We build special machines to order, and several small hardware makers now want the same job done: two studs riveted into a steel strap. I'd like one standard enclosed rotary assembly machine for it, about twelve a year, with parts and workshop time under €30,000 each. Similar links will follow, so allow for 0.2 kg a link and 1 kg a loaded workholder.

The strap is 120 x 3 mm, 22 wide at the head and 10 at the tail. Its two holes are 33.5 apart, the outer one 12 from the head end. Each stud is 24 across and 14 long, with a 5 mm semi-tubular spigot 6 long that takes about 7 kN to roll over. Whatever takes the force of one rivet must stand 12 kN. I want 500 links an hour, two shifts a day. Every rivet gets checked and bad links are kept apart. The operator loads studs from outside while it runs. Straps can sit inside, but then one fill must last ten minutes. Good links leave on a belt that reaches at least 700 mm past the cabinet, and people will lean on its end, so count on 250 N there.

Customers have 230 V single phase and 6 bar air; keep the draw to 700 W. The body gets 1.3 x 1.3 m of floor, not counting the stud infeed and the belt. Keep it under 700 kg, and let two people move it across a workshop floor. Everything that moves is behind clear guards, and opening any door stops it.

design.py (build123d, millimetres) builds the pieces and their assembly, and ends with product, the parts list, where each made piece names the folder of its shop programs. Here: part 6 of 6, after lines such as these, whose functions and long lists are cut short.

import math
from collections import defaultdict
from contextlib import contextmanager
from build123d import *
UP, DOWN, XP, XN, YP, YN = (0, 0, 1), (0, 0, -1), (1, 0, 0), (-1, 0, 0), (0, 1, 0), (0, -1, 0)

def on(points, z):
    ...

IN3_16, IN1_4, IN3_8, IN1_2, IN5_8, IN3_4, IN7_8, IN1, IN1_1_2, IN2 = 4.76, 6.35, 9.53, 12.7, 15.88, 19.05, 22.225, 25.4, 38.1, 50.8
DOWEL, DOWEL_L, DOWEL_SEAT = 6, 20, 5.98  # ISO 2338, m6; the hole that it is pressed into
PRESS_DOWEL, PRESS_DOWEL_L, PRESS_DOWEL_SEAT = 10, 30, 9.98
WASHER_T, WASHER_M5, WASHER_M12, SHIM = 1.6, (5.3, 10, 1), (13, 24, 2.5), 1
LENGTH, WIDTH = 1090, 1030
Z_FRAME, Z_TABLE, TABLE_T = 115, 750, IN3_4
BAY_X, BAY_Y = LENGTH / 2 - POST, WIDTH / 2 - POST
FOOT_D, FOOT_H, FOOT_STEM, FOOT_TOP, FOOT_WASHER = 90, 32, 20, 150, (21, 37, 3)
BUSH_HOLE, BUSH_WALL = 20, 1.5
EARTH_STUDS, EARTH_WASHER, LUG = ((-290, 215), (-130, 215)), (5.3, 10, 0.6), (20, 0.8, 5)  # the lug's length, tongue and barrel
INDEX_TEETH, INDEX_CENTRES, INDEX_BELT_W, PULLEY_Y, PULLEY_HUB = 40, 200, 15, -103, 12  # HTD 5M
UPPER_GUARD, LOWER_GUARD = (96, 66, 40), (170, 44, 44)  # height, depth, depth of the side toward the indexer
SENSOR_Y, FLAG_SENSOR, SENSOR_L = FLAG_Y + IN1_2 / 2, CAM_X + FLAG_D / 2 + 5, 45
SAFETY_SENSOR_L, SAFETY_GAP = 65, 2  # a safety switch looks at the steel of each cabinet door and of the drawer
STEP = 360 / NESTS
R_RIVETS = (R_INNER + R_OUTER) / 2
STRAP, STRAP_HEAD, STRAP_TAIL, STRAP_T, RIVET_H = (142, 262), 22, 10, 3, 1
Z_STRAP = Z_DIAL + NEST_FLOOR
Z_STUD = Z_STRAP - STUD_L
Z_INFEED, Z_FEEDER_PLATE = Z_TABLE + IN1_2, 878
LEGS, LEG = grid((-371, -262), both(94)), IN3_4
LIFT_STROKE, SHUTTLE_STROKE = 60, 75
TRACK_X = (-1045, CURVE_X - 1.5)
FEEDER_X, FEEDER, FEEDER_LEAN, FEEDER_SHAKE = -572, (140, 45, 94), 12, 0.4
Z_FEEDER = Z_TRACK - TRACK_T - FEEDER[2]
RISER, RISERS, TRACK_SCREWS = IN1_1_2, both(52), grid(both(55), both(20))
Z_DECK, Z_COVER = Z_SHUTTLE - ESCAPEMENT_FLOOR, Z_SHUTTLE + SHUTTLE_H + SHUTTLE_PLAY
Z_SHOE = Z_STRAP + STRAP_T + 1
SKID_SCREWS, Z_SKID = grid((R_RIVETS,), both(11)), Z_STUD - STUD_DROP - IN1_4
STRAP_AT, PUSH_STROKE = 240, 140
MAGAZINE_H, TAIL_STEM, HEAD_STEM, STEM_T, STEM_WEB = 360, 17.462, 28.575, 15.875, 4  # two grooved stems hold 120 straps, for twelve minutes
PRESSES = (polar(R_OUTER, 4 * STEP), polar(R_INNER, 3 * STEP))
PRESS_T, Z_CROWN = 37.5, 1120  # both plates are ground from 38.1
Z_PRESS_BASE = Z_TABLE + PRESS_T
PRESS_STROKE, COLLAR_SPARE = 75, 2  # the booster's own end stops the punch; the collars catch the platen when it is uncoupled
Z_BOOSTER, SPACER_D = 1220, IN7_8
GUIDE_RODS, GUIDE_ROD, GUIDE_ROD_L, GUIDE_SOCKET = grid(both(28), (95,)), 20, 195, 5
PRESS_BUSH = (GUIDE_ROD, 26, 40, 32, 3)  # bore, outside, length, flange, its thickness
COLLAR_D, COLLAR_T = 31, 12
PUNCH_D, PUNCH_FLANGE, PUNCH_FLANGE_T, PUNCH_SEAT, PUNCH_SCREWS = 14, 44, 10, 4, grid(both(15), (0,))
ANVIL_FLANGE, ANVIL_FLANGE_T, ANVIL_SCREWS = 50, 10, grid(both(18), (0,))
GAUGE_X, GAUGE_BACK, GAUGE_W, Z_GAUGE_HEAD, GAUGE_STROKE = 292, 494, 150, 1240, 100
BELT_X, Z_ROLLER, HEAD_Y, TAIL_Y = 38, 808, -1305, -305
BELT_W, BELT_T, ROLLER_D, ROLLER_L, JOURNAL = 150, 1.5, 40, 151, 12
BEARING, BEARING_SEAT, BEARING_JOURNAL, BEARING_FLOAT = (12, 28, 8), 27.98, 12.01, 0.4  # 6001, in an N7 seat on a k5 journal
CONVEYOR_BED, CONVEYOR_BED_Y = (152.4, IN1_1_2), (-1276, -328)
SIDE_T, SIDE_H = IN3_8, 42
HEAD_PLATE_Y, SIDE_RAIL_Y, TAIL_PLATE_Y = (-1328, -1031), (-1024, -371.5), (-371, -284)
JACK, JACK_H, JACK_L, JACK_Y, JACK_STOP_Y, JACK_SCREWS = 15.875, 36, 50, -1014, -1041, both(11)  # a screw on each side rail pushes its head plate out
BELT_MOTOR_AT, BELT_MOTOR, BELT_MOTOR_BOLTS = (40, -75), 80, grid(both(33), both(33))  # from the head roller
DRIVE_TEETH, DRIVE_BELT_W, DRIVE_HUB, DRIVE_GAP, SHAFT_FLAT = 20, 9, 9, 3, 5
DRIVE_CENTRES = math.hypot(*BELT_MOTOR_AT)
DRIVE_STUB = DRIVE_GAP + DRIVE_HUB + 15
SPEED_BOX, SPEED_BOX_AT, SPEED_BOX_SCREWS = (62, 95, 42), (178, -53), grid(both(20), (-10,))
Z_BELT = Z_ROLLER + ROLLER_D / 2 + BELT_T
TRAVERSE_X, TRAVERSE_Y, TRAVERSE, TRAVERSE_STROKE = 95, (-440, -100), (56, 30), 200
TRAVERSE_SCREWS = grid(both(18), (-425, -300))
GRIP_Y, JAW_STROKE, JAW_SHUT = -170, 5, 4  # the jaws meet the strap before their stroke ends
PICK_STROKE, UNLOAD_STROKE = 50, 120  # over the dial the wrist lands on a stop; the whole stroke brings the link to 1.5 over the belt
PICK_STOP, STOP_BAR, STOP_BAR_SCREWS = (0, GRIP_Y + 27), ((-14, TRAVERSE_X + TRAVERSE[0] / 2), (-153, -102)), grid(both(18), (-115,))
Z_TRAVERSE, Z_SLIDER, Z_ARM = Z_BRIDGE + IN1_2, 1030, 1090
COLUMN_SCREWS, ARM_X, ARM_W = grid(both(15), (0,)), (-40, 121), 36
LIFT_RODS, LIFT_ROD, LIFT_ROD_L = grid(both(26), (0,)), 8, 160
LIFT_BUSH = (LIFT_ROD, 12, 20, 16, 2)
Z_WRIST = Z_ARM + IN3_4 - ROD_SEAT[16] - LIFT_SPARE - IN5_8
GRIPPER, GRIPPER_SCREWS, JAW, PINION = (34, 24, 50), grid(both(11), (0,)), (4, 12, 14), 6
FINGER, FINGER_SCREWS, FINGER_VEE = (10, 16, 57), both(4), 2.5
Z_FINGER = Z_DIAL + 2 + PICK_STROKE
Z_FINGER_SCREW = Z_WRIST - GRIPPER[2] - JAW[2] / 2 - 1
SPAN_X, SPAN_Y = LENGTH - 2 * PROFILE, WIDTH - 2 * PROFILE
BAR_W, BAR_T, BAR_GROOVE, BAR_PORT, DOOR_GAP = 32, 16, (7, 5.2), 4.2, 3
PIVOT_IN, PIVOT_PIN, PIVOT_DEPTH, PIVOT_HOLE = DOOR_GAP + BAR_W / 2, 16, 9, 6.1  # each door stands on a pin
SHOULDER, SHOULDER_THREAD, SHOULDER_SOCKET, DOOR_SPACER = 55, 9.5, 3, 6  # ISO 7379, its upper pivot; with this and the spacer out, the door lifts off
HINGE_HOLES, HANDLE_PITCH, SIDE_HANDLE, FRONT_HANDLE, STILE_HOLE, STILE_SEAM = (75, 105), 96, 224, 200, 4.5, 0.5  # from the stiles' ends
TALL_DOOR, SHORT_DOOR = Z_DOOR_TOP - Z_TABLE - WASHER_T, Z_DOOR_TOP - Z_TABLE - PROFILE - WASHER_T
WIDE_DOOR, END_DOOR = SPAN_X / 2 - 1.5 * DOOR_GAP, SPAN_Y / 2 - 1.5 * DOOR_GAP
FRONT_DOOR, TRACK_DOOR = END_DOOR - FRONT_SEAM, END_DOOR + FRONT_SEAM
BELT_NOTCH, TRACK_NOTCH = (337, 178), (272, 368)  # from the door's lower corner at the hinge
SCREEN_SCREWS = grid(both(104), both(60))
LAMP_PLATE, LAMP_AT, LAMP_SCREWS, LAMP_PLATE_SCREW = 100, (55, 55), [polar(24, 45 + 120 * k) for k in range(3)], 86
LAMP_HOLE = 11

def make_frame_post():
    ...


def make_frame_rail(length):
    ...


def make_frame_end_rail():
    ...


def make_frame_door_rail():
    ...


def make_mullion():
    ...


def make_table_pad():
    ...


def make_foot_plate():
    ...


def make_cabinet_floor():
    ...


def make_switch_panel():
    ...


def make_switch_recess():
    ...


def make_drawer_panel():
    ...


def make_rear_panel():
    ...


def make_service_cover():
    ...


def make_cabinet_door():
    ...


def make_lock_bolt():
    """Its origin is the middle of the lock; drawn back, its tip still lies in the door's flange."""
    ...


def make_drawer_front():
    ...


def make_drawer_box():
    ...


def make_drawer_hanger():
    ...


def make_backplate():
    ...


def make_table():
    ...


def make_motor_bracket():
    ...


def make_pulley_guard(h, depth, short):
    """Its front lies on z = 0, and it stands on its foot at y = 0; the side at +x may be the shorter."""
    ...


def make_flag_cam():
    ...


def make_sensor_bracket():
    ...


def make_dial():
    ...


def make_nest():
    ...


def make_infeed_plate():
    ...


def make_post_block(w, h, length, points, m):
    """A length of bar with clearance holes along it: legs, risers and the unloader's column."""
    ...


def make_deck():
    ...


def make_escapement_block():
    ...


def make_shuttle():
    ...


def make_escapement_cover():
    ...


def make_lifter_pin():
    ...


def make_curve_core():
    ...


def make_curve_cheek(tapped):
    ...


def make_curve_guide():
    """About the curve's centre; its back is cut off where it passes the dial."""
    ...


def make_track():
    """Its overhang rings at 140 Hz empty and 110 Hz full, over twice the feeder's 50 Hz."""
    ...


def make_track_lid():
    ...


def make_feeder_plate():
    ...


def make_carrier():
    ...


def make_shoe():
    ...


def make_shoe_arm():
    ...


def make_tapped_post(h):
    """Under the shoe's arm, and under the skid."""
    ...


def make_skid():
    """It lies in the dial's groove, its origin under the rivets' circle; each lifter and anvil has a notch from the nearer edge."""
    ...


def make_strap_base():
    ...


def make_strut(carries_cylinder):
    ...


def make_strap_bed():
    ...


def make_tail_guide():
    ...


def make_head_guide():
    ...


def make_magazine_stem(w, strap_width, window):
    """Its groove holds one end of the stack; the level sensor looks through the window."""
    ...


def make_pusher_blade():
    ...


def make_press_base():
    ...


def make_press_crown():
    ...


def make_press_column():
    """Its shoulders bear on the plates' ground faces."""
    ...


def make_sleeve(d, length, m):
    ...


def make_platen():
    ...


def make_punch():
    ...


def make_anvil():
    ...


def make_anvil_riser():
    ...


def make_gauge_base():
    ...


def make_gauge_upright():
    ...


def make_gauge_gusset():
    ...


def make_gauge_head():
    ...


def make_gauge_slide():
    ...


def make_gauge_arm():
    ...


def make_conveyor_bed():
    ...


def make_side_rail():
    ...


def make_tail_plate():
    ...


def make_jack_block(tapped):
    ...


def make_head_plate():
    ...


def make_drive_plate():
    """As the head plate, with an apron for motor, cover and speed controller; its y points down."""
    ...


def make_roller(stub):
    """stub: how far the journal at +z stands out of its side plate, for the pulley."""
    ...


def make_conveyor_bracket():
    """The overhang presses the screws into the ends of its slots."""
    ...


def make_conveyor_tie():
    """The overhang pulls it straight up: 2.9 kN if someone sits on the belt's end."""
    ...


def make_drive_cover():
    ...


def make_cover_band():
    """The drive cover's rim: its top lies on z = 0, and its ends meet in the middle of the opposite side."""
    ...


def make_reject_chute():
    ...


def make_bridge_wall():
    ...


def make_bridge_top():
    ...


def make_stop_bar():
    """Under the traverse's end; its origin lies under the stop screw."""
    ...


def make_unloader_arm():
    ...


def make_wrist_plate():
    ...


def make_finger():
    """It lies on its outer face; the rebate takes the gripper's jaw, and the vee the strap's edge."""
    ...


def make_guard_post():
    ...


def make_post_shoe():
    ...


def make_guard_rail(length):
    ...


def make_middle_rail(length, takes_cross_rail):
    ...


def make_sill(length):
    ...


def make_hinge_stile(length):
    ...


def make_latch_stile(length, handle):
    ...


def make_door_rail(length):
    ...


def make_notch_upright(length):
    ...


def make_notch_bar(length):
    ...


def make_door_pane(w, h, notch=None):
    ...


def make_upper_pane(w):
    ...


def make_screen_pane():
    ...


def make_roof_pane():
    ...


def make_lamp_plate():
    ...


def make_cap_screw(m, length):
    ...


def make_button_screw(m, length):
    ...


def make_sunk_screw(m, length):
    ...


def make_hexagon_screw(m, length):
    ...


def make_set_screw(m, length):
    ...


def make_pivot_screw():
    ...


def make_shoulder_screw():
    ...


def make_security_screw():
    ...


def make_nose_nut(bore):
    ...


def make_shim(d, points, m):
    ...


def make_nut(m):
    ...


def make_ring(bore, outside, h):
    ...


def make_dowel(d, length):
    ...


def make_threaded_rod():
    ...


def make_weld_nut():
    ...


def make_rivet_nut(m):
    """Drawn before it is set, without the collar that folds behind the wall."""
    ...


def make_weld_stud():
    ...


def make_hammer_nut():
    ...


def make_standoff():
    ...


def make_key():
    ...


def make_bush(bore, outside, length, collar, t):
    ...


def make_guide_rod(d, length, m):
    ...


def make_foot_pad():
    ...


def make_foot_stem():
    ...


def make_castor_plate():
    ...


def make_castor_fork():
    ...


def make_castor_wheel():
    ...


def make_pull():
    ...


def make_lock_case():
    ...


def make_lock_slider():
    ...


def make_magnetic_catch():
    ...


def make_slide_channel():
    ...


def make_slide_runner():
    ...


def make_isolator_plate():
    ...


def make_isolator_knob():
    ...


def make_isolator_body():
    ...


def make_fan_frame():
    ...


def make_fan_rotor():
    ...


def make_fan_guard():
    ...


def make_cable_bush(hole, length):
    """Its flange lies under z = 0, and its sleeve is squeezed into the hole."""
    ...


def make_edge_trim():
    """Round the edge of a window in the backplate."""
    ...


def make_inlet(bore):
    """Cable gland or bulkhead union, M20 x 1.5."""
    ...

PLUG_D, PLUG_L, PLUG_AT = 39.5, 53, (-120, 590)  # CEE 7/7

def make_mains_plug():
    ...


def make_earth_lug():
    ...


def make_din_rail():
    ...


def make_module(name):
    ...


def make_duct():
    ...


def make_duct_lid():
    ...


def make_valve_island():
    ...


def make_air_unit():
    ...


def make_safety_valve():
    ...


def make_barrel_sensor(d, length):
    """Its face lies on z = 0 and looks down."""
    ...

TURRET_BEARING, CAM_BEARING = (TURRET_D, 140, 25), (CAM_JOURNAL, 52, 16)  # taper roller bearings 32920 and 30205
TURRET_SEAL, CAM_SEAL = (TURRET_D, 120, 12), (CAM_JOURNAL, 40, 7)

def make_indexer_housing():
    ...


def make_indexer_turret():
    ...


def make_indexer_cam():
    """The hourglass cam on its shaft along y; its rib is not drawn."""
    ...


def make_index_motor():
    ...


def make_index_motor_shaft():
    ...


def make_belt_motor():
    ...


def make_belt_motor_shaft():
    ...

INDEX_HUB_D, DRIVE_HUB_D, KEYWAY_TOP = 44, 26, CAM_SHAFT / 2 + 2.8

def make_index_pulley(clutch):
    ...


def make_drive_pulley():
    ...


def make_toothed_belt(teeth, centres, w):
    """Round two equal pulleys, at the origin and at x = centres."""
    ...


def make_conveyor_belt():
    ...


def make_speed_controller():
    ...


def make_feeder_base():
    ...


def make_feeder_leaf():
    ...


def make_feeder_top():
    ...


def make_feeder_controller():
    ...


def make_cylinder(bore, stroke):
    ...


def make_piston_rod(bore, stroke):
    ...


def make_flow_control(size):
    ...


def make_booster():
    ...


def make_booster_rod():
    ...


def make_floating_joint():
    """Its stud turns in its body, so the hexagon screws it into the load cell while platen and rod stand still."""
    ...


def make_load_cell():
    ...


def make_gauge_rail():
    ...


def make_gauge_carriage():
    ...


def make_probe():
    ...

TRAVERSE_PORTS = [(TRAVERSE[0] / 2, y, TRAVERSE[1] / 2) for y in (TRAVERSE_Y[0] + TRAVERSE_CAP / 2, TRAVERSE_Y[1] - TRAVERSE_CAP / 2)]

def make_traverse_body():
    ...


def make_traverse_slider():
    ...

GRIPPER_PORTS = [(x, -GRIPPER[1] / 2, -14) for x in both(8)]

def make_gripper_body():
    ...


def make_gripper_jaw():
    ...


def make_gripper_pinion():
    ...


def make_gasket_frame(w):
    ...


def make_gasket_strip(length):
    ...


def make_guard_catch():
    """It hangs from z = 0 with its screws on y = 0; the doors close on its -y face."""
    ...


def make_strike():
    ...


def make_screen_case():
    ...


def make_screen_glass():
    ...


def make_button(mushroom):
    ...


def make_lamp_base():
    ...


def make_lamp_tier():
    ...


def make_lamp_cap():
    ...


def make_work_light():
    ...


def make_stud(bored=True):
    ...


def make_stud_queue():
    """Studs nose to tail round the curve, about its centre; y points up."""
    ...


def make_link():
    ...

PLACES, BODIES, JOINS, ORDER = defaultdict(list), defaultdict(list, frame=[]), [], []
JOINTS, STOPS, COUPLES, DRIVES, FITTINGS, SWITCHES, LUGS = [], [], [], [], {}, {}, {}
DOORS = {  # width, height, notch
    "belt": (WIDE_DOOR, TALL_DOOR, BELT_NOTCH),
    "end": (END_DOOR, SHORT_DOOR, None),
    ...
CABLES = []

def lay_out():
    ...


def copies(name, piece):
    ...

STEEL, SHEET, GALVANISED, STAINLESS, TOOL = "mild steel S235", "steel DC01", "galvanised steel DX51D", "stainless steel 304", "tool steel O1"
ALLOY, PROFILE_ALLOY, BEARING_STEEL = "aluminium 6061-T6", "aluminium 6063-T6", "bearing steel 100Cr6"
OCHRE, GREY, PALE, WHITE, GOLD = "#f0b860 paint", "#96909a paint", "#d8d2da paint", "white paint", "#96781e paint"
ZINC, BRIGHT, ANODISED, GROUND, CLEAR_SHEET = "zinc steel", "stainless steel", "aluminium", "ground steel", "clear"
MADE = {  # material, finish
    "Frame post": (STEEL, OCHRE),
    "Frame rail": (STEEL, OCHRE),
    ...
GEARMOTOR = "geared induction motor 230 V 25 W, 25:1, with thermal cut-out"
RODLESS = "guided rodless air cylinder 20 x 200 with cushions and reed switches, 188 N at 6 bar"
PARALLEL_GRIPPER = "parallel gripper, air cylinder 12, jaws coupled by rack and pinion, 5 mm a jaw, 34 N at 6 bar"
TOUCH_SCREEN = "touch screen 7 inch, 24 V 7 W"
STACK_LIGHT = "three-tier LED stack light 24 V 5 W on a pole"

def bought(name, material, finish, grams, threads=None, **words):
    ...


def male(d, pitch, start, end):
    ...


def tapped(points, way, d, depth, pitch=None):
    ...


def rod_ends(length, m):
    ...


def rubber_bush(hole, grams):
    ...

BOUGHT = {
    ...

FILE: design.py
    "Conveyor belt": bought("antistatic rubber-faced conveyor belt 150 x 1.5, spliced endless", "rubber", "#4e996a plastic", 560, flexible=True),
    "Belt motor": bought(GEARMOTOR, "aluminium A380", WHITE, 2300, tapped([(x, 0, z) for x, z in BELT_MOTOR_BOLTS], YN, 5, 14)),
    "Belt motor shaft": bought(GEARMOTOR, "steel C45", GROUND, 65),
    "Drive pulley": bought("timing pulley HTD 5M, 20 teeth, 9 mm belt, bore 12", ALLOY, ANODISED, 35, tapped([(DRIVE_HUB_D / 2, 0, DRIVE_HUB / 2)], XP, 4, (DRIVE_HUB_D - JOURNAL) / 2)),
    "Drive belt": bought("timing belt round-tooth 5 mm, 9 wide, endless, 270 long, 54 teeth", "rubber", "black rubber", 9, flexible=True),
    "Speed controller": bought("speed controller 230 V for a 25 W motor, with capacitor and reversing input", "ABS V0", "white plastic", 250, tapped(on(SPEED_BOX_SCREWS, 0), DOWN, 4, 9)),
    "Traverse body": bought(RODLESS, PROFILE_ALLOY, ANODISED, 1100, tapped(on(TRAVERSE_SCREWS + STOP_BAR_SCREWS, 0), DOWN, 5, 10) + tapped(TRAVERSE_PORTS, XP, 5, 5)),
    "Traverse slider": bought(RODLESS, ALLOY, ANODISED, 260, tapped(on(COLUMN_SCREWS, Z_SLIDER - Z_TRAVERSE), UP, 6, 12)),
    "Lift bush": bought("flanged sintered bronze bush 8 x 12 x 20", "sintered bronze", "brass", 10),
    "Lift guide rod": bought("hardened and ground shaft 8 h6 x 160, tapped M4 at both ends", "hardened shaft steel", "chrome", 61, rod_ends(LIFT_ROD_L, 4)),
    "Gripper body": bought(PARALLEL_GRIPPER, ALLOY, ANODISED, 100, tapped(on(GRIPPER_SCREWS, 0), UP, 4, 12) + tapped(GRIPPER_PORTS, YN, 5, 5)),
    "Gripper pinion": bought(PARALLEL_GRIPPER, "stainless steel 420", GROUND, 2),
    "Gripper jaw": bought(PARALLEL_GRIPPER, "stainless steel 420", GROUND, 15, tapped([(JAW[1], y, Z_FINGER_SCREW - Z_WRIST) for y in FINGER_SCREWS], XP, 3, JAW[0])),
    "Pane gasket long": bought("panel gasket for slot 10 and 5 mm sheet, 2.8 m", "rubber EPDM", "black rubber", 130),
    "Pane gasket short": bought("panel gasket for slot 10 and 5 mm sheet, 2.7 m", "rubber EPDM", "black rubber", 125),
    "Roof gasket long": bought("panel gasket for slot 10 and 5 mm sheet, 996 long", "rubber EPDM", "black rubber", 46),
    "Roof gasket short": bought("panel gasket for slot 10 and 5 mm sheet, 936 long", "rubber EPDM", "black rubber", 43),
    "Guard catch": bought("two-channel coded safety switch 24 V with a head and a magnetic catch for each of a pair of doors", "PA6-GF30", "dark grey plastic", 220),
    "Strike": bought("coded actuator with keeper plate 50 x 26 x 5, for two tamper-resistant screws, ISO 14119", "stainless steel 430", BRIGHT, 35),
    "Screen case": bought(TOUCH_SCREEN, "PC-ABS", "#a0a8c0 plastic", 620, tapped(on(SCREEN_SCREWS, 0), DOWN, 4, 7)),
    "Screen glass": bought(TOUCH_SCREEN, "glass", "#98a2bc plastic", 60),
    "Push button": bought("push button 22 mm, 24 V, 1 NO, with plug", "PA6", "white plastic", 30, male(22, 1.5, 0, -16)),
    "Emergency stop": bought("mushroom emergency stop 22 mm, 24 V, head 30, 2 NC, with plug", "PA6", "#c81414 plastic", 45, male(22, 1.5, 0, -16)),
    "Cable bush 11": rubber_bush(LAMP_HOLE, 1),
    "Cable bush 20": rubber_bush(BUSH_HOLE, 2),
    "Cable bush 22": rubber_bush(22, 3),
    "Cable bush 25": rubber_bush(25, 3),
    "Cable bush 35": rubber_bush(35, 5),
    "Cable bush 45": rubber_bush(45, 6),
    "Lamp base": bought(STACK_LIGHT, "PC-ABS", "#b4b4cd plastic", 180, tapped(on(LAMP_SCREWS, 0), DOWN, 4, 7)),
    "Lamp green": bought(STACK_LIGHT, "PC", "#14a04b plastic", 70),
    "Lamp yellow": bought(STACK_LIGHT, "PC", "#d2c828 plastic", 70),
    "Lamp red": bought(STACK_LIGHT, "PC", "#c82832 plastic", 70),
    "Lamp cap": bought(STACK_LIGHT, "PC-ABS", "white plastic", 20),
    "Work light": bought("LED machine light 24 V 8 W", "PC", "white plastic", 380),
    "Stud": bought("the work: stud 24 x 14 with a semi-tubular spigot", STEEL, "nickel", 48, prop=True),
    "Stud queue": bought("the work: studs queued on the curve", STEEL, "nickel", 700, prop=True),
    "Link": bought("the work: strap with two riveted studs", STEEL, "blackened steel", 135, prop=True),
}
STANDARD_SCREWS = {"Cap": "ISO4762", "Button": "ISO7380", "Countersunk": "ISO10642", "Set": "ISO4026"}


def piece_list():
    pieces = {name: {"folder": name.lower().replace(" ", "_"), "material": material, "finish": finish} for name, (material, finish) in MADE.items()}
    for name in PLACES:
        kind, _, size = name.partition(" screw ")
        if kind in STANDARD_SCREWS:
            pieces[name] = {"bought": f"{STANDARD_SCREWS[kind]} {size}", "finish": ZINC}
    return {**pieces, **BOUGHT}


def pairs(name, value):
    return {f"{name} {k}": value for k in (1, 2)}


if __name__ == "__main__":
    lay_out()
    assembly = Compound(children=[
        *copies("Frame post", make_frame_post()),  # Frame post
        *copies("Frame rail", make_frame_rail(2 * BAY_X)),  # Frame rail
        *copies("Frame end rail", make_frame_end_rail()),  # Frame end rail
        *copies("Frame door rail", make_frame_door_rail()),  # Frame door rail
        *copies("Mullion", make_mullion()),  # Mullion
        *copies("Table pad", make_table_pad()),  # Table pad
        *copies("Foot plate", make_foot_plate()),  # Foot plate
        *copies("Cabinet floor", make_cabinet_floor()),  # Cabinet floor
        *copies("Switch panel", make_switch_panel()),  # Switch panel
        *copies("Switch recess", make_switch_recess()),  # Switch recess
        *copies("Drawer panel", make_drawer_panel()),  # Drawer panel
        *copies("Rear panel", make_rear_panel()),  # Rear panel
        *copies("Service cover", make_service_cover()),  # Service cover
        *copies("Cabinet door", make_cabinet_door()),  # Cabinet door
        *copies("Lock bolt", make_lock_bolt()),  # Lock bolt
        *copies("Drawer front", make_drawer_front()),  # Drawer front
        *copies("Drawer box", make_drawer_box()),  # Drawer box
        *copies("Drawer hanger", make_drawer_hanger()),  # Drawer hanger
        *copies("Backplate", make_backplate()),  # Backplate
        *copies("Table", make_table()),  # Table
        *copies("Motor bracket", make_motor_bracket()),  # Motor bracket
        *copies("Upper pulley guard", make_pulley_guard(*UPPER_GUARD)),  # Upper pulley guard
        *copies("Lower pulley guard", make_pulley_guard(*LOWER_GUARD)),  # Lower pulley guard
        *copies("Flag cam", make_flag_cam()),  # Flag cam
        *copies("Sensor bracket", make_sensor_bracket()),  # Sensor bracket
        *copies("Dial", make_dial()),  # Dial
        *copies("Nest", make_nest()),  # Nest
        *copies("Press base", make_press_base()),  # Press base
        *copies("Press crown", make_press_crown()),  # Press crown
        *copies("Press column", make_press_column()),  # Press column
        *copies("Booster spacer", make_sleeve(SPACER_D, Z_BOOSTER - Z_CROWN - PRESS_T, 10)),  # Booster spacer
        *copies("Stop collar", make_sleeve(COLLAR_D, COLLAR_T, 8)),  # Stop collar
        *copies("Platen", make_platen()),  # Platen
        *copies("Punch", make_punch()),  # Punch
        *copies("Anvil", make_anvil()),  # Anvil
        *copies("Anvil riser", make_anvil_riser()),  # Anvil riser
        *copies("Infeed plate", make_infeed_plate()),  # Infeed plate
        *copies("Lifter pin", make_lifter_pin()),  # Lifter pin
        *copies("Deck leg", make_post_block(LEG, LEG, Z_DECK - IN1_2 - Z_INFEED, [(0, 0)], 6)),  # Deck leg
        *copies("Deck", make_deck()),  # Deck
        *copies("Escapement block", make_escapement_block()),  # Escapement block
        *copies("Shuttle", make_shuttle()),  # Shuttle
        *copies("Escapement cover", make_escapement_cover()),  # Escapement cover
        *copies("Curve core", make_curve_core()),  # Curve core
        *copies("Curve cheek", make_curve_cheek(False)),  # Curve cheek
        *copies("Curve cheek tapped", make_curve_cheek(True)),  # Curve cheek tapped
        *copies("Curve guide", make_curve_guide()),  # Curve guide
        *copies("Shoe", make_shoe()),  # Shoe
        *copies("Shoe arm", make_shoe_arm()),  # Shoe arm
        *copies("Shoe post", make_tapped_post(Z_SHOE + IN1_4 - Z_DECK)),  # Shoe post
        *copies("Skid", make_skid()),  # Skid
        *copies("Skid post short", make_tapped_post(Z_SKID - Z_DECK)),  # Skid post short
        *copies("Skid post tall", make_tapped_post(Z_SKID - Z_PRESS_BASE)),  # Skid post tall
        *copies("Feeder plate", make_feeder_plate()),  # Feeder plate
        *copies("Feeder riser", make_post_block(RISER, RISER, Z_FEEDER - Z_FEEDER_PLATE, [(0, 0)], 6)),  # Feeder riser
        *copies("Carrier", make_carrier()),  # Carrier
        *copies("Track", make_track()),  # Track
        *copies("Track lid", make_track_lid()),  # Track lid
        *copies("Strap base", make_strap_base()),  # Strap base
        *copies("Inner strut", make_strut(False)),  # Inner strut
        *copies("Cylinder strut", make_strut(True)),  # Cylinder strut
        *copies("Strap bed", make_strap_bed()),  # Strap bed
        *copies("Tail guide", make_tail_guide()),  # Tail guide
        *copies("Head guide", make_head_guide()),  # Head guide
        *copies("Tail stem", make_magazine_stem(TAIL_STEM, STRAP_TAIL, False)),  # Tail stem
        *copies("Head stem", make_magazine_stem(HEAD_STEM, STRAP_HEAD, True)),  # Head stem
        *copies("Pusher blade", make_pusher_blade()),  # Pusher blade
        *copies("Gauge base", make_gauge_base()),  # Gauge base
        *copies("Gauge upright", make_gauge_upright()),  # Gauge upright
        *copies("Gauge gusset", make_gauge_gusset()),  # Gauge gusset
        *copies("Gauge head", make_gauge_head()),  # Gauge head
        *copies("Gauge slide", make_gauge_slide()),  # Gauge slide
        *copies("Gauge arm", make_gauge_arm()),  # Gauge arm
        *copies("Conveyor bed", make_conveyor_bed()),  # Conveyor bed
        *copies("Side rail", make_side_rail()),  # Side rail
        *copies("Tail plate", make_tail_plate()),  # Tail plate
        *copies("Head plate", make_head_plate()),  # Head plate
        *copies("Drive plate", make_drive_plate()),  # Drive plate
        *copies("Jack block", make_jack_block(True)),  # Jack block
        *copies("Jack stop", make_jack_block(False)),  # Jack stop
        *copies("Head roller", make_roller(DRIVE_STUB)),  # Head roller
        *copies("Tail roller", make_roller(0)),  # Tail roller
        *copies("Conveyor bracket outer", make_conveyor_bracket()),  # Conveyor bracket outer
        *copies("Conveyor bracket inner", make_conveyor_tie()),  # Conveyor bracket inner
        *copies("Drive cover", make_drive_cover()),  # Drive cover
        *copies("Cover band", make_cover_band()),  # Cover band
        *copies("Reject chute", make_reject_chute()),  # Reject chute
        *copies("Bridge wall", make_bridge_wall()),  # Bridge wall
        *copies("Bridge top", make_bridge_top()),  # Bridge top
        *copies("Stop bar", make_stop_bar()),  # Stop bar
        *copies("Unloader column", make_post_block(IN2, IN1, Z_ARM - Z_SLIDER, COLUMN_SCREWS, 6)),  # Unloader column
        *copies("Unloader arm", make_unloader_arm()),  # Unloader arm
        *copies("Wrist plate", make_wrist_plate()),  # Wrist plate
        *copies("Finger", make_finger()),  # Finger
        *copies("Guard post", make_guard_post()),  # Guard post
        *copies("Post shoe", make_post_shoe()),  # Post shoe
        *copies("Guard rail long", make_guard_rail(SPAN_X)),  # Guard rail long
        *copies("Guard rail short", make_guard_rail(SPAN_Y)),  # Guard rail short
        *copies("Middle rail long", make_middle_rail(SPAN_X, True)),  # Middle rail long
        *copies("Middle rail short", make_middle_rail(SPAN_Y, False)),  # Middle rail short
        *copies("Sill long", make_sill(SPAN_X)),  # Sill long
        *copies("Sill short", make_sill(SPAN_Y)),  # Sill short
        *copies("Tall hinge stile", make_hinge_stile(TALL_DOOR)),  # Tall hinge stile
        *copies("Short hinge stile", make_hinge_stile(SHORT_DOOR)),  # Short hinge stile
        *copies("Tall latch stile", make_latch_stile(TALL_DOOR, FRONT_HANDLE)),  # Tall latch stile
        *copies("Short latch stile", make_latch_stile(SHORT_DOOR, SIDE_HANDLE)),  # Short latch stile
        *copies("Belt latch stile", make_latch_stile(TALL_DOOR - BELT_NOTCH[1], SIDE_HANDLE)),  # Belt latch stile
        *copies("Track latch stile", make_latch_stile(TALL_DOOR - TRACK_NOTCH[1], FRONT_HANDLE)),  # Track latch stile
        *copies("Wide door rail", make_door_rail(WIDE_DOOR - 2 * BAR_W)),  # Wide door rail
        *copies("End door rail", make_door_rail(END_DOOR - 2 * BAR_W)),  # End door rail
        *copies("Track door rail", make_door_rail(TRACK_DOOR - 2 * BAR_W)),  # Track door rail
        *copies("Front door rail", make_door_rail(FRONT_DOOR - 2 * BAR_W)),  # Front door rail
        *copies("Belt door foot", make_door_rail(BELT_NOTCH[0] - 2 * BAR_W)),  # Belt door foot
        *copies("Track door foot", make_door_rail(TRACK_NOTCH[0] - 2 * BAR_W)),  # Track door foot
        *copies("Belt notch upright", make_notch_upright(BELT_NOTCH[1])),  # Belt notch upright
        *copies("Track notch upright", make_notch_upright(TRACK_NOTCH[1])),  # Track notch upright
        *copies("Belt notch bar", make_notch_bar(WIDE_DOOR - BELT_NOTCH[0])),  # Belt notch bar
        *copies("Track notch bar", make_notch_bar(TRACK_DOOR - TRACK_NOTCH[0])),  # Track notch bar
        *copies("Belt door pane", make_door_pane(*DOORS["belt"])),  # Belt door pane
        *copies("End door pane", make_door_pane(*DOORS["end"])),  # End door pane
        *copies("Rear door pane", make_door_pane(*DOORS["rear"])),  # Rear door pane
        *copies("Track door pane", make_door_pane(*DOORS["track"])),  # Track door pane
        *copies("Front door pane", make_door_pane(*DOORS["front"])),  # Front door pane
        *copies("Upper pane long", make_upper_pane(SPAN_X)),  # Upper pane long
        *copies("Upper pane short", make_upper_pane(SPAN_Y)),  # Upper pane short
        *copies("Screen pane", make_screen_pane()),  # Screen pane
        *copies("Roof pane", make_roof_pane()),  # Roof pane
        *copies("Lamp plate", make_lamp_plate()),  # Lamp plate
        *copies("Nest screw", make_sunk_screw(5, 16)),  # Nest screw
        *copies("Pivot screw", make_pivot_screw()),  # Pivot screw
        *copies("Jack screw", make_hexagon_screw(6, JACK_L)),  # Jack screw
        *copies("Shoulder screw", make_shoulder_screw()),  # Shoulder screw
        *copies("Security screw", make_security_screw()),  # Security screw
        *copies("Nut M4", make_nut(4)),  # Nut M4
        *copies("Nut M5", make_nut(5)),  # Nut M5
        *copies("Thin nut M6", make_nut(6)),  # Thin nut M6
        *copies("Thin nut M8", make_nut(8)),  # Thin nut M8
        *copies("Thin nut M10", make_nut(10)),  # Thin nut M10
        *copies("Thin nut M16", make_nut(16)),  # Thin nut M16
        *copies("Thin nut M20", make_nut(20)),  # Thin nut M20
        *copies("Thin nut M20x1.5", make_nut(20)),  # Thin nut M20x1.5
        *copies("Nose nut M16", make_nose_nut(16)),  # Nose nut M16
        *copies("Nose nut M22", make_nose_nut(25)),  # Nose nut M22
        *copies("Sensor nut M12", make_nut(12)),  # Sensor nut M12
        *copies("Panel nut M22", make_nut(22)),  # Panel nut M22
        *copies("Washer M5", make_ring(*WASHER_M5)),  # Washer M5
        *copies("Washer M6", make_ring(6.4, 12, WASHER_T)),  # Washer M6
        *copies("Washer M8", make_ring(8.4, 16, WASHER_T)),  # Washer M8
        *copies("Washer M12", make_ring(*WASHER_M12)),  # Washer M12
        *copies("Washer M20", make_ring(*FOOT_WASHER)),  # Washer M20
        *copies("Nylon washer M6", make_ring(6.4, 12, WASHER_T)),  # Nylon washer M6
        *copies("Door spacer", make_ring(6.4, 12, DOOR_SPACER)),  # Door spacer
        *copies("Dowel", make_dowel(DOWEL, DOWEL_L)),  # Dowel
        *copies("Press dowel", make_dowel(PRESS_DOWEL, PRESS_DOWEL_L)),  # Press dowel
        *copies("Pivot pin", make_dowel(DOWEL, PIVOT_PIN)),  # Pivot pin
        *copies("Levelling stud", make_threaded_rod()),  # Levelling stud
        *copies("Weld nut", make_weld_nut()),  # Weld nut
        *copies("Rivet nut M4", make_rivet_nut(4)),  # Rivet nut M4
        *copies("Rivet nut M5", make_rivet_nut(5)),  # Rivet nut M5
        *copies("Weld stud", make_weld_stud()),  # Weld stud
        *copies("Anvil shim", make_shim(ANVIL_FLANGE, ANVIL_SCREWS, 6)),  # Anvil shim
        *copies("Ram shim", make_shim(PUNCH_FLANGE - 1, PUNCH_SCREWS, 5)),  # Ram shim
        *copies("Hammer nut", make_hammer_nut()),  # Hammer nut
        *copies("Standoff", make_standoff()),  # Standoff
        *copies("Parallel key", make_key()),  # Parallel key
        *copies("Foot pad", make_foot_pad()),  # Foot pad
        *copies("Foot stem", make_foot_stem()),  # Foot stem
        *copies("Castor plate", make_castor_plate()),  # Castor plate
        *copies("Castor fork", make_castor_fork()),  # Castor fork
        *copies("Castor wheel", make_castor_wheel()),  # Castor wheel
        *copies("Flush pull", make_pull()),  # Flush pull
        *copies("Lock case", make_lock_case()),  # Lock case
        *copies("Lock slider", make_lock_slider()),  # Lock slider
        *copies("Magnetic catch", make_magnetic_catch()),  # Magnetic catch
        *copies("Slide channel", make_slide_channel()),  # Slide channel
        *copies("Slide runner", make_slide_runner()),  # Slide runner
        *copies("Isolator plate", make_isolator_plate()),  # Isolator plate
        *copies("Isolator knob", make_isolator_knob()),  # Isolator knob
        *copies("Isolator body", make_isolator_body()),  # Isolator body
        *copies("Fan frame", make_fan_frame()),  # Fan frame
        *copies("Fan rotor", make_fan_rotor()),  # Fan rotor
        *copies("Fan guard", make_fan_guard()),  # Fan guard
        *copies("Edge trim", make_edge_trim()),  # Edge trim
        *copies("Earth lug", make_earth_lug()),  # Earth lug
        *copies("Serrated washer", make_ring(*EARTH_WASHER)),  # Serrated washer
        *copies("Mains plug", make_mains_plug()),  # Mains plug
        *copies("Mains gland", make_inlet(9)),  # Mains gland
        *copies("Bulkhead union", make_inlet(10)),  # Bulkhead union
        *copies("Mounting rail", make_din_rail()),  # Mounting rail
        *copies("Wiring duct", make_duct()),  # Wiring duct
        *copies("Duct lid", make_duct_lid()),  # Duct lid
        *copies("Controller", make_module("Controller")),  # Controller
        *copies("Safety relay", make_module("Safety relay")),  # Safety relay
        *copies("Power supply", make_module("Power supply")),  # Power supply
        *copies("Field terminals", make_module("Field terminals")),  # Field terminals
        *copies("Fibre amplifier", make_module("Fibre amplifier")),  # Fibre amplifier
        *copies("Inverter", make_module("Inverter")),  # Inverter
        *copies("Contactor", make_module("Contactor")),  # Contactor
        *copies("Breaker", make_module("Breaker")),  # Breaker
        *copies("Mains terminals", make_module("Mains terminals")),  # Mains terminals
        *copies("Valve island", make_valve_island()),  # Valve island
        *copies("Air unit", make_air_unit()),  # Air unit
        *copies("Safety valve", make_safety_valve()),  # Safety valve
        *copies("Proximity switch", make_barrel_sensor(12, SENSOR_L)),  # Proximity switch
        *copies("Strap sensor", make_barrel_sensor(12, SENSOR_L)),  # Strap sensor
        *copies("Light barrier", make_barrel_sensor(12, SENSOR_L)),  # Light barrier
        *copies("Safety sensor", make_barrel_sensor(12, SAFETY_SENSOR_L)),  # Safety sensor
        *copies("Fibre sensor", make_barrel_sensor(6, 18)),  # Fibre sensor
        *copies("Indexer housing", make_indexer_housing()),  # Indexer housing
        *copies("Indexer turret", make_indexer_turret()),  # Indexer turret
        *copies("Indexer cam", make_indexer_cam()),  # Indexer cam
        *copies("Turret bearing", make_ring(*TURRET_BEARING)),  # Turret bearing
        *copies("Turret seal", make_ring(*TURRET_SEAL)),  # Turret seal
        *copies("Cam bearing", make_ring(*CAM_BEARING)),  # Cam bearing
        *copies("Cam seal", make_ring(*CAM_SEAL)),  # Cam seal
        *copies("Index motor", make_index_motor()),  # Index motor
        *copies("Index motor shaft", make_index_motor_shaft()),  # Index motor shaft
        *copies("Motor pulley", make_index_pulley(False)),  # Motor pulley
        *copies("Clutch pulley", make_index_pulley(True)),  # Clutch pulley
        *copies("Index belt", make_toothed_belt(INDEX_TEETH, INDEX_CENTRES, INDEX_BELT_W)),  # Index belt
        *copies("Booster", make_booster()),  # Booster
        *copies("Booster rod", make_booster_rod()),  # Booster rod
        *copies("Floating joint", make_floating_joint()),  # Floating joint
        *copies("Load cell", make_load_cell()),  # Load cell
        *copies("Press bush", make_bush(*PRESS_BUSH)),  # Press bush
        *copies("Press guide rod", make_guide_rod(GUIDE_ROD, GUIDE_ROD_L, 8)),  # Press guide rod
        *copies("Cylinder 16x120", make_cylinder(16, UNLOAD_STROKE)),  # Cylinder 16x120
        *copies("Piston rod 16x120", make_piston_rod(16, UNLOAD_STROKE)),  # Piston rod 16x120
        *copies("Cylinder 16x60", make_cylinder(16, LIFT_STROKE)),  # Cylinder 16x60
        *copies("Piston rod 16x60", make_piston_rod(16, LIFT_STROKE)),  # Piston rod 16x60
        *copies("Cylinder 16x75", make_cylinder(16, SHUTTLE_STROKE)),  # Cylinder 16x75
        *copies("Piston rod 16x75", make_piston_rod(16, SHUTTLE_STROKE)),  # Piston rod 16x75
        *copies("Cylinder 25x140", make_cylinder(25, PUSH_STROKE)),  # Cylinder 25x140
        *copies("Piston rod 25x140", make_piston_rod(25, PUSH_STROKE)),  # Piston rod 25x140
        *copies("Cylinder 25x100", make_cylinder(25, GAUGE_STROKE)),  # Cylinder 25x100
        *copies("Piston rod 25x100", make_piston_rod(25, GAUGE_STROKE)),  # Piston rod 25x100
        *copies("Flow control", make_flow_control("M5")),  # Flow control
        *copies("Large flow control", make_flow_control("G1/8")),  # Large flow control
        *copies("Feeder base", make_feeder_base()),  # Feeder base
        *copies("Feeder top", make_feeder_top()),  # Feeder top
        *copies("Feeder spring", make_feeder_leaf()),  # Feeder spring
        *copies("Feeder controller outer", make_feeder_controller()),  # Feeder controller outer
        *copies("Feeder controller inner", make_feeder_controller()),  # Feeder controller inner
        *copies("Gauge rail", make_gauge_rail()),  # Gauge rail
        *copies("Gauge carriage", make_gauge_carriage()),  # Gauge carriage
        *copies("Probe", make_probe()),  # Probe
        *copies("Bearing inner ring", make_ring(BEARING[0], 17.1, BEARING[2])),  # Bearing inner ring
        *copies("Bearing outer ring", make_ring(17.2, *BEARING[1:])),  # Bearing outer ring
        *copies("Conveyor belt", make_conveyor_belt()),  # Conveyor belt
        *copies("Belt motor", make_belt_motor()),  # Belt motor
        *copies("Belt motor shaft", make_belt_motor_shaft()),  # Belt motor shaft
        *copies("Drive pulley", make_drive_pulley()),  # Drive pulley
        *copies("Drive belt", make_toothed_belt(DRIVE_TEETH, DRIVE_CENTRES, DRIVE_BELT_W)),  # Drive belt
        *copies("Speed controller", make_speed_controller()),  # Speed controller
        *copies("Traverse body", make_traverse_body()),  # Traverse body
        *copies("Traverse slider", make_traverse_slider()),  # Traverse slider
        *copies("Lift bush", make_bush(*LIFT_BUSH)),  # Lift bush
        *copies("Lift guide rod", make_guide_rod(LIFT_ROD, LIFT_ROD_L, 4)),  # Lift guide rod
        *copies("Gripper body", make_gripper_body()),  # Gripper body
        *copies("Gripper pinion", make_gripper_pinion()),  # Gripper pinion
        *copies("Gripper jaw", make_gripper_jaw()),  # Gripper jaw
        *copies("Pane gasket long", make_gasket_frame(SPAN_X)),  # Pane gasket long
        *copies("Pane gasket short", make_gasket_frame(SPAN_Y)),  # Pane gasket short
        *copies("Roof gasket long", make_gasket_strip(SPAN_X)),  # Roof gasket long
        *copies("Roof gasket short", make_gasket_strip(SPAN_Y)),  # Roof gasket short
        *copies("Guard catch", make_guard_catch()),  # Guard catch
        *copies("Strike", make_strike()),  # Strike
        *copies("Screen case", make_screen_case()),  # Screen case
        *copies("Screen glass", make_screen_glass()),  # Screen glass
        *copies("Push button", make_button(False)),  # Push button
        *copies("Emergency stop", make_button(True)),  # Emergency stop
        *copies("Cable bush 11", make_cable_bush(LAMP_HOLE, IN1_4)),  # Cable bush 11
        *copies("Cable bush 20", make_cable_bush(BUSH_HOLE, SIDE_T)),  # Cable bush 20
        *copies("Cable bush 22", make_cable_bush(22, TABLE_T - 1)),  # Cable bush 22
        *copies("Cable bush 25", make_cable_bush(25, TABLE_T - 1)),  # Cable bush 25
        *copies("Cable bush 35", make_cable_bush(35, TABLE_T - 1)),  # Cable bush 35
        *copies("Cable bush 45", make_cable_bush(45, TABLE_T - 1)),  # Cable bush 45
        *copies("Lamp base", make_lamp_base()),  # Lamp base
        *copies("Lamp green", make_lamp_tier()),  # Lamp green
        *copies("Lamp yellow", make_lamp_tier()),  # Lamp yellow
        *copies("Lamp red", make_lamp_tier()),  # Lamp red
        *copies("Lamp cap", make_lamp_cap()),  # Lamp cap
        *copies("Work light", make_work_light()),  # Work light
        *copies("Stud", make_stud()),  # Stud
        *copies("Stud queue", make_stud_queue()),  # Stud queue
        *copies("Link", make_link()),  # Link
        *copies("Button screw M4x6", make_button_screw(4, 6)),  # Button screw M4x6
        *copies("Button screw M4x8", make_button_screw(4, 8)),  # Button screw M4x8
        *copies("Button screw M4x10", make_button_screw(4, 10)),  # Button screw M4x10
        *copies("Button screw M4x16", make_button_screw(4, 16)),  # Button screw M4x16
        *copies("Button screw M4x25", make_button_screw(4, 25)),  # Button screw M4x25
        *copies("Button screw M4x35", make_button_screw(4, 35)),  # Button screw M4x35
        *copies("Button screw M5x8", make_button_screw(5, 8)),  # Button screw M5x8
        *copies("Button screw M5x10", make_button_screw(5, 10)),  # Button screw M5x10
        *copies("Button screw M5x12", make_button_screw(5, 12)),  # Button screw M5x12
        *copies("Button screw M5x16", make_button_screw(5, 16)),  # Button screw M5x16
        *copies("Button screw M5x25", make_button_screw(5, 25)),  # Button screw M5x25
        *copies("Button screw M6x10", make_button_screw(6, 10)),  # Button screw M6x10
        *copies("Button screw M6x16", make_button_screw(6, 16)),  # Button screw M6x16
        *copies("Button screw M6x20", make_button_screw(6, 20)),  # Button screw M6x20
        *copies("Button screw M10x25", make_button_screw(10, 25)),  # Button screw M10x25
        *copies("Cap screw M3x10", make_cap_screw(3, 10)),  # Cap screw M3x10
        *copies("Cap screw M3x12", make_cap_screw(3, 12)),  # Cap screw M3x12
        *copies("Cap screw M3x16", make_cap_screw(3, 16)),  # Cap screw M3x16
        *copies("Cap screw M4x25", make_cap_screw(4, 25)),  # Cap screw M4x25
        *copies("Cap screw M5x20", make_cap_screw(5, 20)),  # Cap screw M5x20
        *copies("Cap screw M5x25", make_cap_screw(5, 25)),  # Cap screw M5x25
        *copies("Cap screw M5x35", make_cap_screw(5, 35)),  # Cap screw M5x35
        *copies("Cap screw M5x50", make_cap_screw(5, 50)),  # Cap screw M5x50
        *copies("Cap screw M6x20", make_cap_screw(6, 20)),  # Cap screw M6x20

        *copies("Cap screw M6x25", make_cap_screw(6, 25)),  # Cap screw M6x25
        *copies("Cap screw M6x30", make_cap_screw(6, 30)),  # Cap screw M6x30
        *copies("Cap screw M6x45", make_cap_screw(6, 45)),  # Cap screw M6x45
        *copies("Cap screw M6x90", make_cap_screw(6, 90)),  # Cap screw M6x90
        *copies("Cap screw M6x100", make_cap_screw(6, 100)),  # Cap screw M6x100
        *copies("Cap screw M8x16", make_cap_screw(8, 16)),  # Cap screw M8x16
        *copies("Cap screw M8x20", make_cap_screw(8, 20)),  # Cap screw M8x20
        *copies("Cap screw M8x25", make_cap_screw(8, 25)),  # Cap screw M8x25
        *copies("Cap screw M8x30", make_cap_screw(8, 30)),  # Cap screw M8x30
        *copies("Cap screw M8x35", make_cap_screw(8, 35)),  # Cap screw M8x35
        *copies("Cap screw M10x35", make_cap_screw(10, 35)),  # Cap screw M10x35
        *copies("Cap screw M10x50", make_cap_screw(10, 50)),  # Cap screw M10x50
        *copies("Cap screw M10x55", make_cap_screw(10, 55)),  # Cap screw M10x55
        *copies("Cap screw M10x120", make_cap_screw(10, 120)),  # Cap screw M10x120
        *copies("Cap screw M12x60", make_cap_screw(12, 60)),  # Cap screw M12x60
        *copies("Countersunk screw M4x10", make_sunk_screw(4, 10)),  # Countersunk screw M4x10
        *copies("Countersunk screw M4x12", make_sunk_screw(4, 12)),  # Countersunk screw M4x12
        *copies("Countersunk screw M4x25", make_sunk_screw(4, 25)),  # Countersunk screw M4x25
        *copies("Countersunk screw M5x16", make_sunk_screw(5, 16)),  # Countersunk screw M5x16
        *copies("Countersunk screw M5x30", make_sunk_screw(5, 30)),  # Countersunk screw M5x30
        *copies("Countersunk screw M5x45", make_sunk_screw(5, 45)),  # Countersunk screw M5x45
        *copies("Countersunk screw M5x55", make_sunk_screw(5, 55)),  # Countersunk screw M5x55
        *copies("Countersunk screw M6x16", make_sunk_screw(6, 16)),  # Countersunk screw M6x16
        *copies("Countersunk screw M6x20", make_sunk_screw(6, 20)),  # Countersunk screw M6x20
        *copies("Countersunk screw M6x25", make_sunk_screw(6, 25)),  # Countersunk screw M6x25
        *copies("Countersunk screw M6x30", make_sunk_screw(6, 30)),  # Countersunk screw M6x30
        *copies("Countersunk screw M6x35", make_sunk_screw(6, 35)),  # Countersunk screw M6x35
        *copies("Countersunk screw M6x50", make_sunk_screw(6, 50)),  # Countersunk screw M6x50
        *copies("Countersunk screw M6x75", make_sunk_screw(6, 75)),  # Countersunk screw M6x75
        *copies("Countersunk screw M10x30", make_sunk_screw(10, 30)),  # Countersunk screw M10x30
        *copies("Countersunk screw M12x60", make_sunk_screw(12, 60)),  # Countersunk screw M12x60
        *copies("Set screw M4x8", make_set_screw(4, 8)),  # Set screw M4x8
        *copies("Set screw M4x10", make_set_screw(4, 10)),  # Set screw M4x10
        *copies("Set screw M5x8", make_set_screw(5, 8)),  # Set screw M5x8
        *copies("Set screw M5x10", make_set_screw(5, 10)),  # Set screw M5x10
    ])

    product = {
        "name": "Enclosed rotary assembly machine",
        "yearly": 12,
        "pieces": piece_list(),
        "bodies": dict(BODIES),
        "joins": JOINS,
        "joints": JOINTS,
        "stops": STOPS,
        "couples": COUPLES,
        "drives": DRIVES,
        "tools": [
            {"on": "Finger-1", "at": [0, GRIP_Y, Z_FINGER], "payload_kg": 0.2},
            {"on": "Nest-1", "at": [R_RIVETS, 0, Z_STRAP], "payload_kg": 1},
        ],
        # 230 V, 16 A from plug and gland, through the isolator and its earth terminal to the mains terminals; from there an earth wire goes to frame,
        #   table, floor, each panel, the service cover, each cabinet door and the backplate, and on to the motor's bracket. Motors and feeders are
        #   earthed by the third core of their cables. The cabinet doors open by key only.
        #   Breaker 1, 6 A: the inverter (2.5 A), which stays powered while a door is open, then the index motor by one screened cable.
        #   Breaker 2, 6 A: the 24 V supply.
        #   Breaker 3, 6 A: both contactors in series, then the motor's brake (by the inverter's brake relay), the two feeder controllers
        #   (0.3 A a feeder) and the belt's speed controller (0.3 A).
        # 24 V, 10 A from the supply: controller 0.9 A, safety relay and contactor coils 0.6 A, screen 0.3 A, lamps 0.6 A, fan 0.2 A,
        #   valve island and safety valve 0.6 A, sensors 1 A. The field terminals fuse each group of leads at 2 A.
        #   Inputs, directly or by the field terminals: a lead for each cylinder's pair of reed switches, dwell switch, the amplifier of the two
        #   stud fibres, magazine level, strap in nest (no stud is lifted into a nest without one), light barrier, pressure switch, start and stop
        #   buttons, the safety relay's state; analogue: two load cells and three probes.
        #   Emergency stop, four guard door switches, those of the two cabinet doors and the drawer, and the reset button go to the safety relay. It drops both contactors, both channels of the inverter's
        #   safe torque off and of the safety valve, and the 24 V of the valve island. It resets only if the contactors' mirror contacts and both
        #   of the safety valve's spool sensors have reported off.
        # Air, 6 bar: service unit and safety valve outside the cabinet, bulkhead union, valve island, and two tubes to each cylinder; the pusher
        #   has 2 bar. When the air is dumped, the check valves of the boosters hold the platens up; it comes back by the soft start.
        "cables": CABLES,
        "order": ORDER,
        "show": [
            {"light": True, "seconds": 0.2},
            {"move": {**pairs("shuttle", SHUTTLE_STROKE), **pairs("press", PRESS_STROKE), **pairs("feeder", FEEDER_SHAKE), "pusher": PUSH_STROKE, "gauge": GAUGE_STROKE, "lift": PICK_STROKE}, "seconds": 1},
            {"move": {**pairs("lifter", LIFT_STROKE), **pairs("feeder", -FEEDER_SHAKE), "jaw": JAW_SHUT}, "seconds": 0.5},
            {"move": {**pairs("press", 0), **pairs("feeder", 0), "pusher": 0, "gauge": 0, "lift": 0}, "seconds": 1},
            {"move": {"traverse": TRAVERSE_STROKE, "dial": STEP}, "seconds": 1},
            {"move": {**pairs("lifter", 0), "lift": UNLOAD_STROKE}, "seconds": 0.6},
            {"move": {**pairs("shuttle", 0), "jaw": 0}, "seconds": 0.4},
            {"move": {"lift": 0}, "seconds": 0.6},
            {"move": {"traverse": 0, "belt": 330}, "seconds": 1},
        ],
        "spec": {
            "grams": 620000,
            "size": [LENGTH / 2 - TRACK_X[0], PLUG_AT[1] + PLUG_D / 2 - HEAD_PLATE_Y[0], 2255],
            "volts": 230,
            "watts": 700,
            "loads": [
                *[{"on": f"Anvil-{k}", "newtons": 12000, "way": [0, 0, -1], "at": [*axis, Z_STUD]} for k, axis in enumerate(PRESSES, 1)],
                {"on": "Conveyor bed-1", "newtons": 250, "way": [0, 0, -1], "at": [BELT_X, CONVEYOR_BED_Y[0], Z_BELT]},  # someone leans on the overhang
            ],
        },
    }
